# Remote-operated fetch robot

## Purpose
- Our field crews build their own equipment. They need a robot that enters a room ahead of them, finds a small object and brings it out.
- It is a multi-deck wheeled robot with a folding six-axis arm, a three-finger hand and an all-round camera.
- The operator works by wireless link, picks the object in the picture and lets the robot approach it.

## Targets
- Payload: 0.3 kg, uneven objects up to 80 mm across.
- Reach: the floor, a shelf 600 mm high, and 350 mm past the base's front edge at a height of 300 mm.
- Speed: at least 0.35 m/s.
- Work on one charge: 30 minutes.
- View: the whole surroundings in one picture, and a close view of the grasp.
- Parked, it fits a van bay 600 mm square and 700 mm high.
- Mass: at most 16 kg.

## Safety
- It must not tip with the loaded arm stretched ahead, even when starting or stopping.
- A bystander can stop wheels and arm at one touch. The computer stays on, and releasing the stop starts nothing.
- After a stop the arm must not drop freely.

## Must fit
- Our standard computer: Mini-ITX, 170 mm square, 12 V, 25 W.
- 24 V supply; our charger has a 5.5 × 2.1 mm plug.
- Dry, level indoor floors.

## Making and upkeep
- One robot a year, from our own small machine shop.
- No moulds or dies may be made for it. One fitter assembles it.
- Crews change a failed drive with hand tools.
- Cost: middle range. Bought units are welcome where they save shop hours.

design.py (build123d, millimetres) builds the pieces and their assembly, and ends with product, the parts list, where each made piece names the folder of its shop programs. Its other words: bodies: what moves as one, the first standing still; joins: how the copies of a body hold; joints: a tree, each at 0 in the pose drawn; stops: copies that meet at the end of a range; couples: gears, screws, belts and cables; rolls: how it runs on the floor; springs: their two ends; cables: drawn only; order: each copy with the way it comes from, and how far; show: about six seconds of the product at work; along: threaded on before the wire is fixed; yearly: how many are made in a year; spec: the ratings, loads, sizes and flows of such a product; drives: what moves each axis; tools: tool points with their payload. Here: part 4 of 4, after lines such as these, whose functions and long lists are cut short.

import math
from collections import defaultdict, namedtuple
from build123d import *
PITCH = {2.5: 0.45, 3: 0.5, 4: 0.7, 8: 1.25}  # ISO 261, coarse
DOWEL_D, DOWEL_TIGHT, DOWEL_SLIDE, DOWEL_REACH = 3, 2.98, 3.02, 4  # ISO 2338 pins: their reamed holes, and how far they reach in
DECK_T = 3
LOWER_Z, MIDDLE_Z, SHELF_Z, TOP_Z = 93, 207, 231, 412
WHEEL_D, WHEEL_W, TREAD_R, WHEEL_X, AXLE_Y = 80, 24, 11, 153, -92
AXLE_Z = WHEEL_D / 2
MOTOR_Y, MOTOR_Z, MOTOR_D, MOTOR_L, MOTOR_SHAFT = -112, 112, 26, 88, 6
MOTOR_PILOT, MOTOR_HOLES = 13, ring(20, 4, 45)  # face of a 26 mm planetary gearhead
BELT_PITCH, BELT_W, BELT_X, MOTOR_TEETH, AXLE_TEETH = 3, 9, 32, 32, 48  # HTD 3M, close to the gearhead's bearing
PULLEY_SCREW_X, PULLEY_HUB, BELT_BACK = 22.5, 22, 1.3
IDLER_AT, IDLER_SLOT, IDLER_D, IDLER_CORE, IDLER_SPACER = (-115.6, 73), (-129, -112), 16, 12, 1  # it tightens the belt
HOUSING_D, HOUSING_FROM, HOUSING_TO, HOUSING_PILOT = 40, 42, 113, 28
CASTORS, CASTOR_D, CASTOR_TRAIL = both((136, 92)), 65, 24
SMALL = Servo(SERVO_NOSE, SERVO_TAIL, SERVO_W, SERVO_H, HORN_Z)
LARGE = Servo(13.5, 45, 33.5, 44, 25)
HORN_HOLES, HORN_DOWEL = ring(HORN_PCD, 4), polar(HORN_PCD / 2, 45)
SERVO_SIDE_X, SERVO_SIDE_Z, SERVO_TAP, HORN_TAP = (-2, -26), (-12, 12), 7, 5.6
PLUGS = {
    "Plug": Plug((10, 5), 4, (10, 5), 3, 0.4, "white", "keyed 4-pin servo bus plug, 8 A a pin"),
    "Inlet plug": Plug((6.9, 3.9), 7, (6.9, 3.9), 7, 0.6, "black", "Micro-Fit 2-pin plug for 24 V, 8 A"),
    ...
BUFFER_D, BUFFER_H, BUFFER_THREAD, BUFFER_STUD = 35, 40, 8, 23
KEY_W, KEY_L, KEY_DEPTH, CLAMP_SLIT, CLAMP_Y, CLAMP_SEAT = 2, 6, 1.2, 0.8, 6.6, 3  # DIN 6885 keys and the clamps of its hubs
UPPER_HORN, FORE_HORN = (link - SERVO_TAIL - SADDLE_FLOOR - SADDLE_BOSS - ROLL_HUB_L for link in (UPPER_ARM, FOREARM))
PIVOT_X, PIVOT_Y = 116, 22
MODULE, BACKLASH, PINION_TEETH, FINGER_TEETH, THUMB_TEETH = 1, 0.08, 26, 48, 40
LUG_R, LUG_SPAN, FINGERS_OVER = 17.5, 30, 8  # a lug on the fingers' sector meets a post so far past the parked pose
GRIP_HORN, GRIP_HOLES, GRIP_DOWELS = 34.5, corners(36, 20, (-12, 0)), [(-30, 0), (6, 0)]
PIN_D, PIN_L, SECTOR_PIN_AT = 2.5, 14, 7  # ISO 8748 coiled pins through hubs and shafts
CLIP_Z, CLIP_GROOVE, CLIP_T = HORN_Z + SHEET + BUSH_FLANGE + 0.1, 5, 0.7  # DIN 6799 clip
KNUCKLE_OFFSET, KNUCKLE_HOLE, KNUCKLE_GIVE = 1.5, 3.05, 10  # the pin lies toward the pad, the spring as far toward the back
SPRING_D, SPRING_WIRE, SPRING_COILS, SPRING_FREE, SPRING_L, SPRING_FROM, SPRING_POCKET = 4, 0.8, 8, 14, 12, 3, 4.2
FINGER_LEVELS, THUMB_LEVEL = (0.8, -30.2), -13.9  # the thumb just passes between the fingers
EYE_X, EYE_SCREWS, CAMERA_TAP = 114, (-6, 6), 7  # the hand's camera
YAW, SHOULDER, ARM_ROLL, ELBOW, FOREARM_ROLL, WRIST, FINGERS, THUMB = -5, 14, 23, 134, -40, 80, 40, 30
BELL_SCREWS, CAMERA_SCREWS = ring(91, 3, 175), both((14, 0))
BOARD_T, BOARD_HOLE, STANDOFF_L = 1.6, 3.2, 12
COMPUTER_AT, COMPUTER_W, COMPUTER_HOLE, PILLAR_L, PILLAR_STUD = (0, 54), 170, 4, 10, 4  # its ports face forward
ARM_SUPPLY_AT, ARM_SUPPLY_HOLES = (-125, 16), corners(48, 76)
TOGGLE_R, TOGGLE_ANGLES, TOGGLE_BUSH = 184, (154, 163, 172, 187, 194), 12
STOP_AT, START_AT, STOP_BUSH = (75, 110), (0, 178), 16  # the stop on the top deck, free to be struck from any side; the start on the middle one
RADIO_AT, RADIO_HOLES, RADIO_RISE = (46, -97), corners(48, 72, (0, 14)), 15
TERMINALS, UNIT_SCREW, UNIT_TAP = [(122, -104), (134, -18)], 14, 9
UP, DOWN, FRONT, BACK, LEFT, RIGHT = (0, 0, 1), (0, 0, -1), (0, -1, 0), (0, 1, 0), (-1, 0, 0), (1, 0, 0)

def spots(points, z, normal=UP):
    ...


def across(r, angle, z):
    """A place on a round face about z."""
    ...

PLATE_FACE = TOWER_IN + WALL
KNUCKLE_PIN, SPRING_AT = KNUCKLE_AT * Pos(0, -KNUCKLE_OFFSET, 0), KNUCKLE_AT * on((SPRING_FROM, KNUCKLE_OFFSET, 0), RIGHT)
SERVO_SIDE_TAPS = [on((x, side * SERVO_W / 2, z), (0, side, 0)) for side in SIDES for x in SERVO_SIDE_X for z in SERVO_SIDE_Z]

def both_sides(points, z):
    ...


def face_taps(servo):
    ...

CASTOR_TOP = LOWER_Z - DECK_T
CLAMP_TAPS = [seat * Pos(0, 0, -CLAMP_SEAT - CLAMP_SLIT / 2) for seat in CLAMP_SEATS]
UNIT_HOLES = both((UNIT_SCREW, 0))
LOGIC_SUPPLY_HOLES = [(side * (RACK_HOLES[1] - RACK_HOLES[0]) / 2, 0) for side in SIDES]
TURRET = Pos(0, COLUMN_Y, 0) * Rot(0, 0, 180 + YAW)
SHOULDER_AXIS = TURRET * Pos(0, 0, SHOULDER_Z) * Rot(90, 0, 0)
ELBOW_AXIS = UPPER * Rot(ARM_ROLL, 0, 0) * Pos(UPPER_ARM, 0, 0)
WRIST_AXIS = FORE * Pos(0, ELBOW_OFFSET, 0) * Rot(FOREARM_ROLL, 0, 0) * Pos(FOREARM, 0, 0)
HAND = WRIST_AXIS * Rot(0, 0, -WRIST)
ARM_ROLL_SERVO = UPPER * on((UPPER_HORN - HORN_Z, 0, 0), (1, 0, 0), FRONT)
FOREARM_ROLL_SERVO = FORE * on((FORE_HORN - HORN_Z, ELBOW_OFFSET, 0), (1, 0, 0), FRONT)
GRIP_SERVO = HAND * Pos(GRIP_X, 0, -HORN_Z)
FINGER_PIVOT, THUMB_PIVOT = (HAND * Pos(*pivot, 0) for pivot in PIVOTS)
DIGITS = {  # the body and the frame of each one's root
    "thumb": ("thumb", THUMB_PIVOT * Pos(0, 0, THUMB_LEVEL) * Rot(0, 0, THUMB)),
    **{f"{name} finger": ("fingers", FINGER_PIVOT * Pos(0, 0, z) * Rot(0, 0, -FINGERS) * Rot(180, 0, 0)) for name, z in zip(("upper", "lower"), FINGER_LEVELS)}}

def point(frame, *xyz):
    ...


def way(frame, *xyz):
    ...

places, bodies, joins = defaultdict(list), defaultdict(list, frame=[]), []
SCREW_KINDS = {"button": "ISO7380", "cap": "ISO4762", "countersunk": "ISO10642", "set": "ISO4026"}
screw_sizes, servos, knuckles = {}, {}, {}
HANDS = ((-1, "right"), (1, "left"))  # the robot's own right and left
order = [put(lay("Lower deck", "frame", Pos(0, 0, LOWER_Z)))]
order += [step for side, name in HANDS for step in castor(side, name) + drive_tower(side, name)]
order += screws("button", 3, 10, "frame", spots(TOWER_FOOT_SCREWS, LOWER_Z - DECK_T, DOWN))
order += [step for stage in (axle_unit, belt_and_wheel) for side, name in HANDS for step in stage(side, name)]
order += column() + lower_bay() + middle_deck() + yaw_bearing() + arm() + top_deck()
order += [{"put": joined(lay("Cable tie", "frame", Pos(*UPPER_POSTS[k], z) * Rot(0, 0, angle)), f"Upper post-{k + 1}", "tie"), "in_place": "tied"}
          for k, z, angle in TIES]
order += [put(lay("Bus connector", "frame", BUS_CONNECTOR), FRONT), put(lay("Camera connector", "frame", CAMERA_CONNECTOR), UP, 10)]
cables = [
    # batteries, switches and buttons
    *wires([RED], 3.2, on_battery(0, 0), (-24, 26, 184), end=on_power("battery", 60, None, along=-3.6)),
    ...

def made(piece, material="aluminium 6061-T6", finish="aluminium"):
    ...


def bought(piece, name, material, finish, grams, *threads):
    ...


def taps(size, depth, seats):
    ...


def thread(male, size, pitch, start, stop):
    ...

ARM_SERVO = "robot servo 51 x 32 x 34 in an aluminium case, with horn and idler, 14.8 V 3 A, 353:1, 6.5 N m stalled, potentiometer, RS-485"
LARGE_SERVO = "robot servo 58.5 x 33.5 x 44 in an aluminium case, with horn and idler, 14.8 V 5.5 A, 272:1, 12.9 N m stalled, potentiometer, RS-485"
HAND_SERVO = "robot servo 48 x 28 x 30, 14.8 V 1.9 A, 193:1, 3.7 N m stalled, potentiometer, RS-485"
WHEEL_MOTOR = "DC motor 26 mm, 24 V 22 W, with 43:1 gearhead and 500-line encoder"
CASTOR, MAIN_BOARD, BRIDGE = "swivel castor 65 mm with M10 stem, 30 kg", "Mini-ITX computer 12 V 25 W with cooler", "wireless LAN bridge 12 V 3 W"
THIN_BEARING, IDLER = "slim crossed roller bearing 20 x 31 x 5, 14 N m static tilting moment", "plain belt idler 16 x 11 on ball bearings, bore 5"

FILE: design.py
PLAIN_ALUMINIUM = (
    "Lower deck", "Middle deck", "Front shelf", "Top deck", "Lower post", "Upper post", "Tower front", "Tower back", "Tower side", "Motor plate",
    "Axle housing", "Bearing spacer", "Wheel hub", "Wheel rim", "Column foot", "Column side", "Column bar", "Yaw cheek", "Buffer block", "Yaw housing",
    "Horn adapter", "Upper arm plate", "Forearm plate", "Horn washer", "Saddle", "Shoulder saddle", "Roll plate", "Wide roll plate", "Roll hub",
    "Hand top plate", "Hand bottom plate", "Hand post", "Finger root", "Finger tip", "Camera mast")
entries = [
    *(made(piece) for piece in PLAIN_ALUMINIUM),
    *(made(piece, "aluminium 5052-H32") for piece in ("Battery strap", "Board bracket", "Rack upright")),
    *(made(piece, "aluminium 7075-T6") for piece in ("Pinion", "Thumb sector", "Yaw shaft")),
    made("Axle", "stainless steel 303", "stainless steel"),
    *(made(piece, "stainless steel 420", "stainless steel") for piece in ("Finger shaft", "Thumb shaft")),
    made("Knuckle spring", "spring steel", "steel"),
    made("Finger sector", "aluminium 7075-T6", "grey anodised aluminium"),  # hard anodised, as both other gears run on it
    made("Bush", "brass C360", "brass"),
    *(made(piece, "rubber NBR", "black rubber") for piece in ("Root pad", "Tip pad")),
    *(made(piece, "FR4", "green plastic") for piece in ("Drive board", "Power board")),
    made("Tyre", "TPU", "#c8862a plastic"),
    made("Battery stop", "acetal (POM)", "black plastic"),
    made("Battery foam", "foam", "black rubber"),
    made("Camera bowl", "acetal (POM)", "#e9dfcb plastic"),
    made("Camera bell", finish="black paint"),
    made("Clear tube", "acrylic", "clear"),
    made("Mirror", finish="polished aluminium"),
    *({piece: {"bought": f"{SCREW_KINDS[kind]} M{size}x{length}", "finish": "stainless steel"}} for piece, (kind, size, length) in screw_sizes.items()),
    *({piece: {"bought": name}} for piece, name in (
        ("Outer ring 6801", "BEARING 6801"), ("Inner ring 6801", "BEARING 6801"), ("Standoff", f"STANDOFF M3x{STANDOFF_L}"), ("E-clip", f"DIN6799 {CLIP_GROOVE}"),
        ("Castor nut", "ISO7040 M10"), ("Idler nut", "ISO7040 M5"), ("Strap nut", "CLINCH M3"), ("Yaw nut", "ISO4035 M10x0.75"),
        ("Charge jack", "JACK 5.5x2.1"), ("Jack nut", "ISO4035 M8x1"), ("Idler spacer", "ISO7089 M5"))),
    *({f"Dowel {DOWEL_D}x{length}": {"bought": f"ISO2338 {DOWEL_D}x{length}"}} for length in (6, 8, 14)),
    *(bought(kind, plug.name, "PA6", f"{plug.colour} plastic", plug.grams) for kind, plug in PLUGS.items()),
    bought("Key", f"parallel key DIN 6885 A {KEY_W} x {KEY_W} x {KEY_L}", "steel", "steel", 0.2),
    bought("Cross pin", f"coiled spring pin ISO 8748 {PIN_D} x {PIN_L}", "spring steel", "blackened steel", 0.4),
    bought("Outer ring 2005", THIN_BEARING, "steel", "steel", 9),
    bought("Inner ring 2005", THIN_BEARING, "steel", "steel", 6),
    bought("Servo", ARM_SERVO, "aluminium", "black paint", 91, taps(2.5, SERVO_TAP, SERVO_SIDE_TAPS + face_taps(SMALL))),
    bought("Servo horn", ARM_SERVO, "aluminium", "aluminium", 12, taps(2.5, HORN_TAP, both_sides(HORN_HOLES, SMALL.horn_z))),
    bought("Shoulder servo", LARGE_SERVO, "aluminium", "black paint", 151, taps(2.5, SERVO_TAP, face_taps(LARGE))),
    bought("Shoulder servo horn", LARGE_SERVO, "aluminium", "aluminium", 14, taps(2.5, HORN_TAP, both_sides(HORN_HOLES, LARGE.horn_z))),
    bought("Grip servo", HAND_SERVO, "PA6-GF30", "black plastic", 58, taps(2.5, SERVO_TAP, spots(GRIP_HOLES, 0, DOWN))),
    bought("Grip horn", HAND_SERVO, "aluminium", "aluminium", 7, taps(2.5, HORN_TAP, spots(HORN_HOLES, GRIP_HORN))),
    bought("Camera connector", "in-line 3-pin connector pair, 1 A a pin", "PA6", "black plastic", 1),
    bought("Bus connector", "in-line 4-pin connector pair, 8 A a pin", "PA6", "white plastic", 5),
    bought("Cable tie", "nylon cable tie 2.5 x 100", "PA6", "black plastic", 0.3),
    bought("Gearmotor", WHEEL_MOTOR, "steel", "#c9b98a paint", 235, taps(3, 6, spots(MOTOR_HOLES, PLATE_FACE, DOWN))),
    bought("Encoder", WHEEL_MOTOR, "PA6", "black plastic", 25),
    bought("Motor shaft", WHEEL_MOTOR, "steel", "steel", 9),
    bought("Motor pulley", f"timing pulley HTD 3M, {MOTOR_TEETH} teeth, one flange, bore 6", "aluminium", "aluminium", 26,
        taps(4, 8, [across(PULLEY_HUB / 2, 0, PULLEY_SCREW_X)])),
    bought("Axle pulley", f"timing pulley HTD 3M, {AXLE_TEETH} teeth, one flange, bore 10", "aluminium", "aluminium", 48,
        taps(4, 6, [across(PULLEY_HUB / 2, 0, PULLEY_SCREW_X)])),
    bought("Belt", "timing belt HTD 276-3M-9", "rubber", "black rubber", 6),
    bought("Idler", IDLER, "steel", "steel", 9),
    bought("Idler core", IDLER, "steel", "steel", 4),
    bought("Castor stem", CASTOR, "steel", "zinc steel", 65, thread(True, 10, 1.5, 0, 16)),
    bought("Castor fork", CASTOR, "steel", "zinc steel", 125),
    bought("Castor wheel", CASTOR, "rubber", "#3a3a30 plastic", 70),
    bought("Buffer", "rubber buffer 35 x 40 with stud M8 x 23", "rubber", "black rubber", 62, thread(True, BUFFER_THREAD, PITCH[BUFFER_THREAD], 0, -BUFFER_STUD)),
    bought("Coupling", "stainless six-beam coupling 19.1 x 28, clamp hubs with keyways, bores 8, 8 N m peak", "stainless steel", "stainless steel", 42,
        taps(3, 6, CLAMP_TAPS)),
    bought("Battery", "sealed lead battery 12 V 3.4 Ah, 134 x 67 x 61", "ABS", "#16181d plastic", 1350),
    bought("Arm supply", "DC-DC converter 24 V to 14.8 V 8 A", "aluminium", "black paint", 260, taps(3, UNIT_TAP, spots(ARM_SUPPLY_HOLES, 0, DOWN))),
    bought("Logic supply", "DC-DC converter 24 V to 12 V 4 A", "aluminium", "black paint", 90, taps(3, UNIT_TAP, spots(LOGIC_SUPPLY_HOLES, 0, DOWN))),
    bought("Camera supply", "DC-DC converter 24 V to 12 V 1 A", "ABS", "black plastic", 40, taps(3, UNIT_TAP, spots(UNIT_HOLES, 0, DOWN))),
    bought("Capture unit", "two-channel USB video capture unit 5 V 1.5 W", "ABS", "#d8cba4 plastic", 70, taps(3, UNIT_TAP, spots(UNIT_HOLES, 0, DOWN))),
    bought("Terminal block", "two-way connector block 24 V 5 A", "PA6", "white plastic", 20, taps(3, UNIT_TAP, spots(UNIT_HOLES, 0, DOWN))),
    bought("Camera block", "power and video junction box for two cameras, 12 V 1 A", "PA6", "white plastic", 24, taps(3, UNIT_TAP, spots(UNIT_HOLES, 0, DOWN))),
    bought("Radio", BRIDGE, "ABS", "black plastic", 115, taps(3, UNIT_TAP, spots(RADIO_HOLES, 0, DOWN))),
    bought("Radio lid", BRIDGE, "aluminium", "aluminium", 16),
    bought("Radio spacer", "nylon spacer 3.4 x 7 x 15", "PA6", "black plastic", 0.5),
    bought("Board pillar", "hexagon pillar M3 x 10, male and female", "brass", "brass", 1.9, thread(True, 3, PITCH[3], 0, -PILLAR_STUD), taps(3, 6, [Pos(0, 0, PILLAR_L)])),
    bought("Computer", MAIN_BOARD, "FR4", "#1f3324 plastic", 380),
    bought("Computer cooler", MAIN_BOARD, "aluminium", "black paint", 260),
    bought("Top camera", "colour board camera 36 x 36, 12 V 1.5 W, M12 lens", "aluminium", "black paint", 60, taps(3, CAMERA_TAP, spots(CAMERA_SCREWS, 0, DOWN))),
    bought("Hand camera", "colour board camera 22 x 24, 12 V 0.6 W, M12 lens", "ABS", "black plastic", 18,
        taps(2.5, CAMERA_TAP, spots([(x, 0) for x in EYE_SCREWS], 0, DOWN))),
    bought("Toggle switch", "toggle switch, 12 mm bush, 28 V DC 15 A", "brass", "chrome", 20, thread(True, TOGGLE_BUSH, 0.75, -DECK_T, 7)),
    bought("Toggle nut", "panel nut M12 x 0.75", "brass", "blackened steel", 1.5, thread(False, TOGGLE_BUSH, 0.75, 0, 2.5)),
    bought("Stop button", "latching stop button 16 mm, normally closed, 24 V 3 A", "PA6", "#c0281e plastic", 18, thread(True, STOP_BUSH, 1, 0, -14)),
    bought("Start button", "push button 16 mm with a guard ring, normally open, 24 V 3 A", "PA6", "green plastic", 8, thread(True, STOP_BUSH, 1, 0, -14)),
    bought("Stop nut", "panel nut M16 x 1", "PA6", "black plastic", 1, thread(False, STOP_BUSH, 1, 0, 4)),
    bought("Grommet", "rubber grommet for a 22 mm hole in 3 mm sheet", "rubber", "black rubber", 2),
    bought("Cable clip", "nylon P-clip for 6 mm cable", "PA6", "black plastic", 0.6),
]


def hinge(name, fixed, moving, frame, axis=UP, span=None, parked=0):
    """span is the axis's own range; the joint's is counted from the parked pose."""
    return {"name": name, "type": "hinge", "on": fixed, "moves": moving, "at": point(frame, 0, 0, 0), "axis": way(frame, *axis),
        **({"range": [end - parked for end in span]} if span else {})}


# The arm's angles: yaw from straight ahead, shoulder from level, the others from straight
PARKED = {"yaw": YAW - 90, "shoulder": SHOULDER, "arm roll": ARM_ROLL, "elbow": ELBOW, "forearm roll": FOREARM_ROLL, "wrist": WRIST, "fingers": FINGERS}
# The controller also keeps the arm off the decks and posts: the top deck ends a straight arm's lift at 70 ahead and at 40 to the side,
# and the parked arm leaves its bay by lowering the shoulder as it yaws. Each range is only what the axis's own two links allow
ARM_AXES = [  # name, on, moves, frame, axis, range
    ("yaw", "frame", "turret", TURRET * Pos(0, 0, SHELF_Z), UP, (-100, 100)),
    ("shoulder", "turret", "upper arm", SHOULDER_AXIS, UP, (-10, 160)),
    ("arm roll", "upper arm", "elbow", ARM_ROLL_SERVO, UP, (-90, 90)),
    ("elbow", "elbow", "forearm", ELBOW_AXIS, UP, (-90, 136)),
    ("forearm roll", "forearm", "wrist", FOREARM_ROLL_SERVO, UP, (-90, 90)),
    ("wrist", "wrist", "hand", WRIST_AXIS, DOWN, (-100, 100))]
# Rated and peak N m, degrees a second. The peaks are the servos' set current limits; the yaw's is under half of what its coupling bears.
ARM_DRIVES = {
    "yaw": (2.1, 3.5, 60), "shoulder": (4.3, 7, 60), "arm roll": (2.1, 4.5, 90),
    "elbow": (2.1, 4.5, 75), "forearm roll": (1.8, 2.5, 120), "wrist": (1.8, 2.5, 90)}
FINGERS_SHUT = 4
joints = [hinge(*axis, PARKED[axis[0]]) for axis in ARM_AXES]
for joint in joints[-2:]:  # the hand has room to swing once the arm is unfolded
    joint["after"] = {name: -PARKED[name] for name, *_ in ARM_AXES if name != joint["name"]}
joints += [
    hinge("fingers", "hand", "fingers", FINGER_PIVOT, DOWN, (FINGERS_SHUT, FINGERS + FINGERS_OVER), FINGERS),
    hinge("thumb", "hand", "thumb", THUMB_PIVOT, DOWN),
    hinge("pinion", "hand", "pinion", GRIP_SERVO * Pos(0, 0, GRIP_HORN), DOWN)]
stops, springs = [{"joint": "fingers", "at": FINGERS_OVER, "between": ["Finger sector-1", "Hand post-1"]}], []
for name, (body, frame) in DIGITS.items():  # each tip gives by itself, so that all three bear on an uneven object
    root, tip, spring = knuckles[name]
    joints += [hinge(f"{name} knuckle", body, f"{name} tip", frame * KNUCKLE_PIN, UP, (0, KNUCKLE_GIVE))]
    stops += [{"joint": f"{name} knuckle", "at": end, "between": [tip, root]} for end in (0, KNUCKLE_GIVE)]
    springs += [{"copy": spring, "from": [body, point(frame * SPRING_AT, 0, 0, 0)], "to": [f"{name} tip", point(frame * SPRING_AT, 0, 0, SPRING_L)]}]
couples = [
    {"follows": "thumb", "drive": "fingers", "ratio": -FINGER_TEETH / THUMB_TEETH, "between": ["Thumb sector-1", "Finger sector-1"]},
    {"follows": "pinion", "drive": "fingers", "ratio": -FINGER_TEETH / PINION_TEETH, "between": ["Pinion-1", "Finger sector-1"]}]
drives = [{"joint": name, "by": servos[name], "rated": rated, "peak": peak, "speed": speed, "brake": False} for name, (rated, peak, speed) in ARM_DRIVES.items()]
drives += [{"joint": "fingers", "by": ["Grip servo-1", "Grip horn-1"], "rated": 2.1, "peak": 3.5, "speed": 40, "brake": False}]
for k, (side, name) in enumerate(HANDS, 1):
    swivel = Pos(*CASTORS[k - 1], CASTOR_TOP - 9)
    joints += [
        hinge(f"{name} wheel", "frame", f"{name} wheel", Pos(side * HOUSING_TO, AXLE_Y, AXLE_Z), (1, 0, 0)),
        hinge(f"{name} motor", "frame", f"{name} motor", Pos(side * PLATE_FACE, MOTOR_Y, MOTOR_Z), (1, 0, 0)),
        hinge(f"{name} idler", "frame", f"{name} idler", Pos(side * BELT_X, *IDLER_AT), (1, 0, 0)),
        hinge(f"{name} castor", "frame", f"{name} castor", swivel),
        hinge(f"{name} castor wheel", f"{name} castor", f"{name} castor wheel", places["Castor wheel"][k - 1])]
    couples += [
        {"follows": f"{name} motor", "drive": f"{name} wheel", "between": [f"Motor pulley-{k}", f"Axle pulley-{k}"], "belt": f"Belt-{k}"},
        {"follows": f"{name} idler", "drive": f"{name} wheel", "between": [f"Idler-{k}", f"Axle pulley-{k}"], "belt": f"Belt-{k}", "crossed": True}]
    drives += [{"joint": f"{name} wheel", "by": [f"Gearmotor-{k}", f"Motor shaft-{k}"], "rated": 1.2, "peak": 2.4, "speed": 600, "brake": False}]


def go(seconds, roll=None, **angles):
    move = {name.replace("_", " "): angle - PARKED[name.replace("_", " ")] for name, angle in angles.items()}
    return {"move": move if roll is None else {**move, "roll": roll}, "seconds": seconds}


product = {
    "name": "Three-deck mobile robot with a folding arm",
    "yearly": 1,
    "pieces": {piece: entry for one in entries for piece, entry in one.items()},
    "bodies": bodies,
    "joins": joins,
    "joints": joints,
    "stops": stops,
    "springs": springs,
    "couples": couples,
    "drives": drives,
    "tools": [{"on": "Hand bottom plate-1", "at": point(HAND, PIVOT_X + 65, 0, THUMB_LEVEL), "payload_kg": 0.3}],
    "rolls": {"along": list(FRONT), "wheels": [wheel for k, (_, name) in enumerate(HANDS, 1)
        for wheel in ([f"{name} wheel", f"Tyre-{k}"], [f"{name} castor wheel", f"Castor wheel-{k}"])]},
    "cables": cables,
    "order": order,
    "show": [
        go(1, roll=150, yaw=-50, shoulder=5, arm_roll=20, elbow=130, forearm_roll=-55, wrist=90),
        go(2, yaw=0, shoulder=0, arm_roll=0, elbow=-48, forearm_roll=-90, wrist=0),
        go(0.7, fingers=14),
        go(1.4, yaw=30, shoulder=60, elbow=-50),
        go(1.2, roll=0, arm_roll=-30, forearm_roll=20, wrist=-35)],
    "spec": {"grams": 14000, "volts": 24},
}
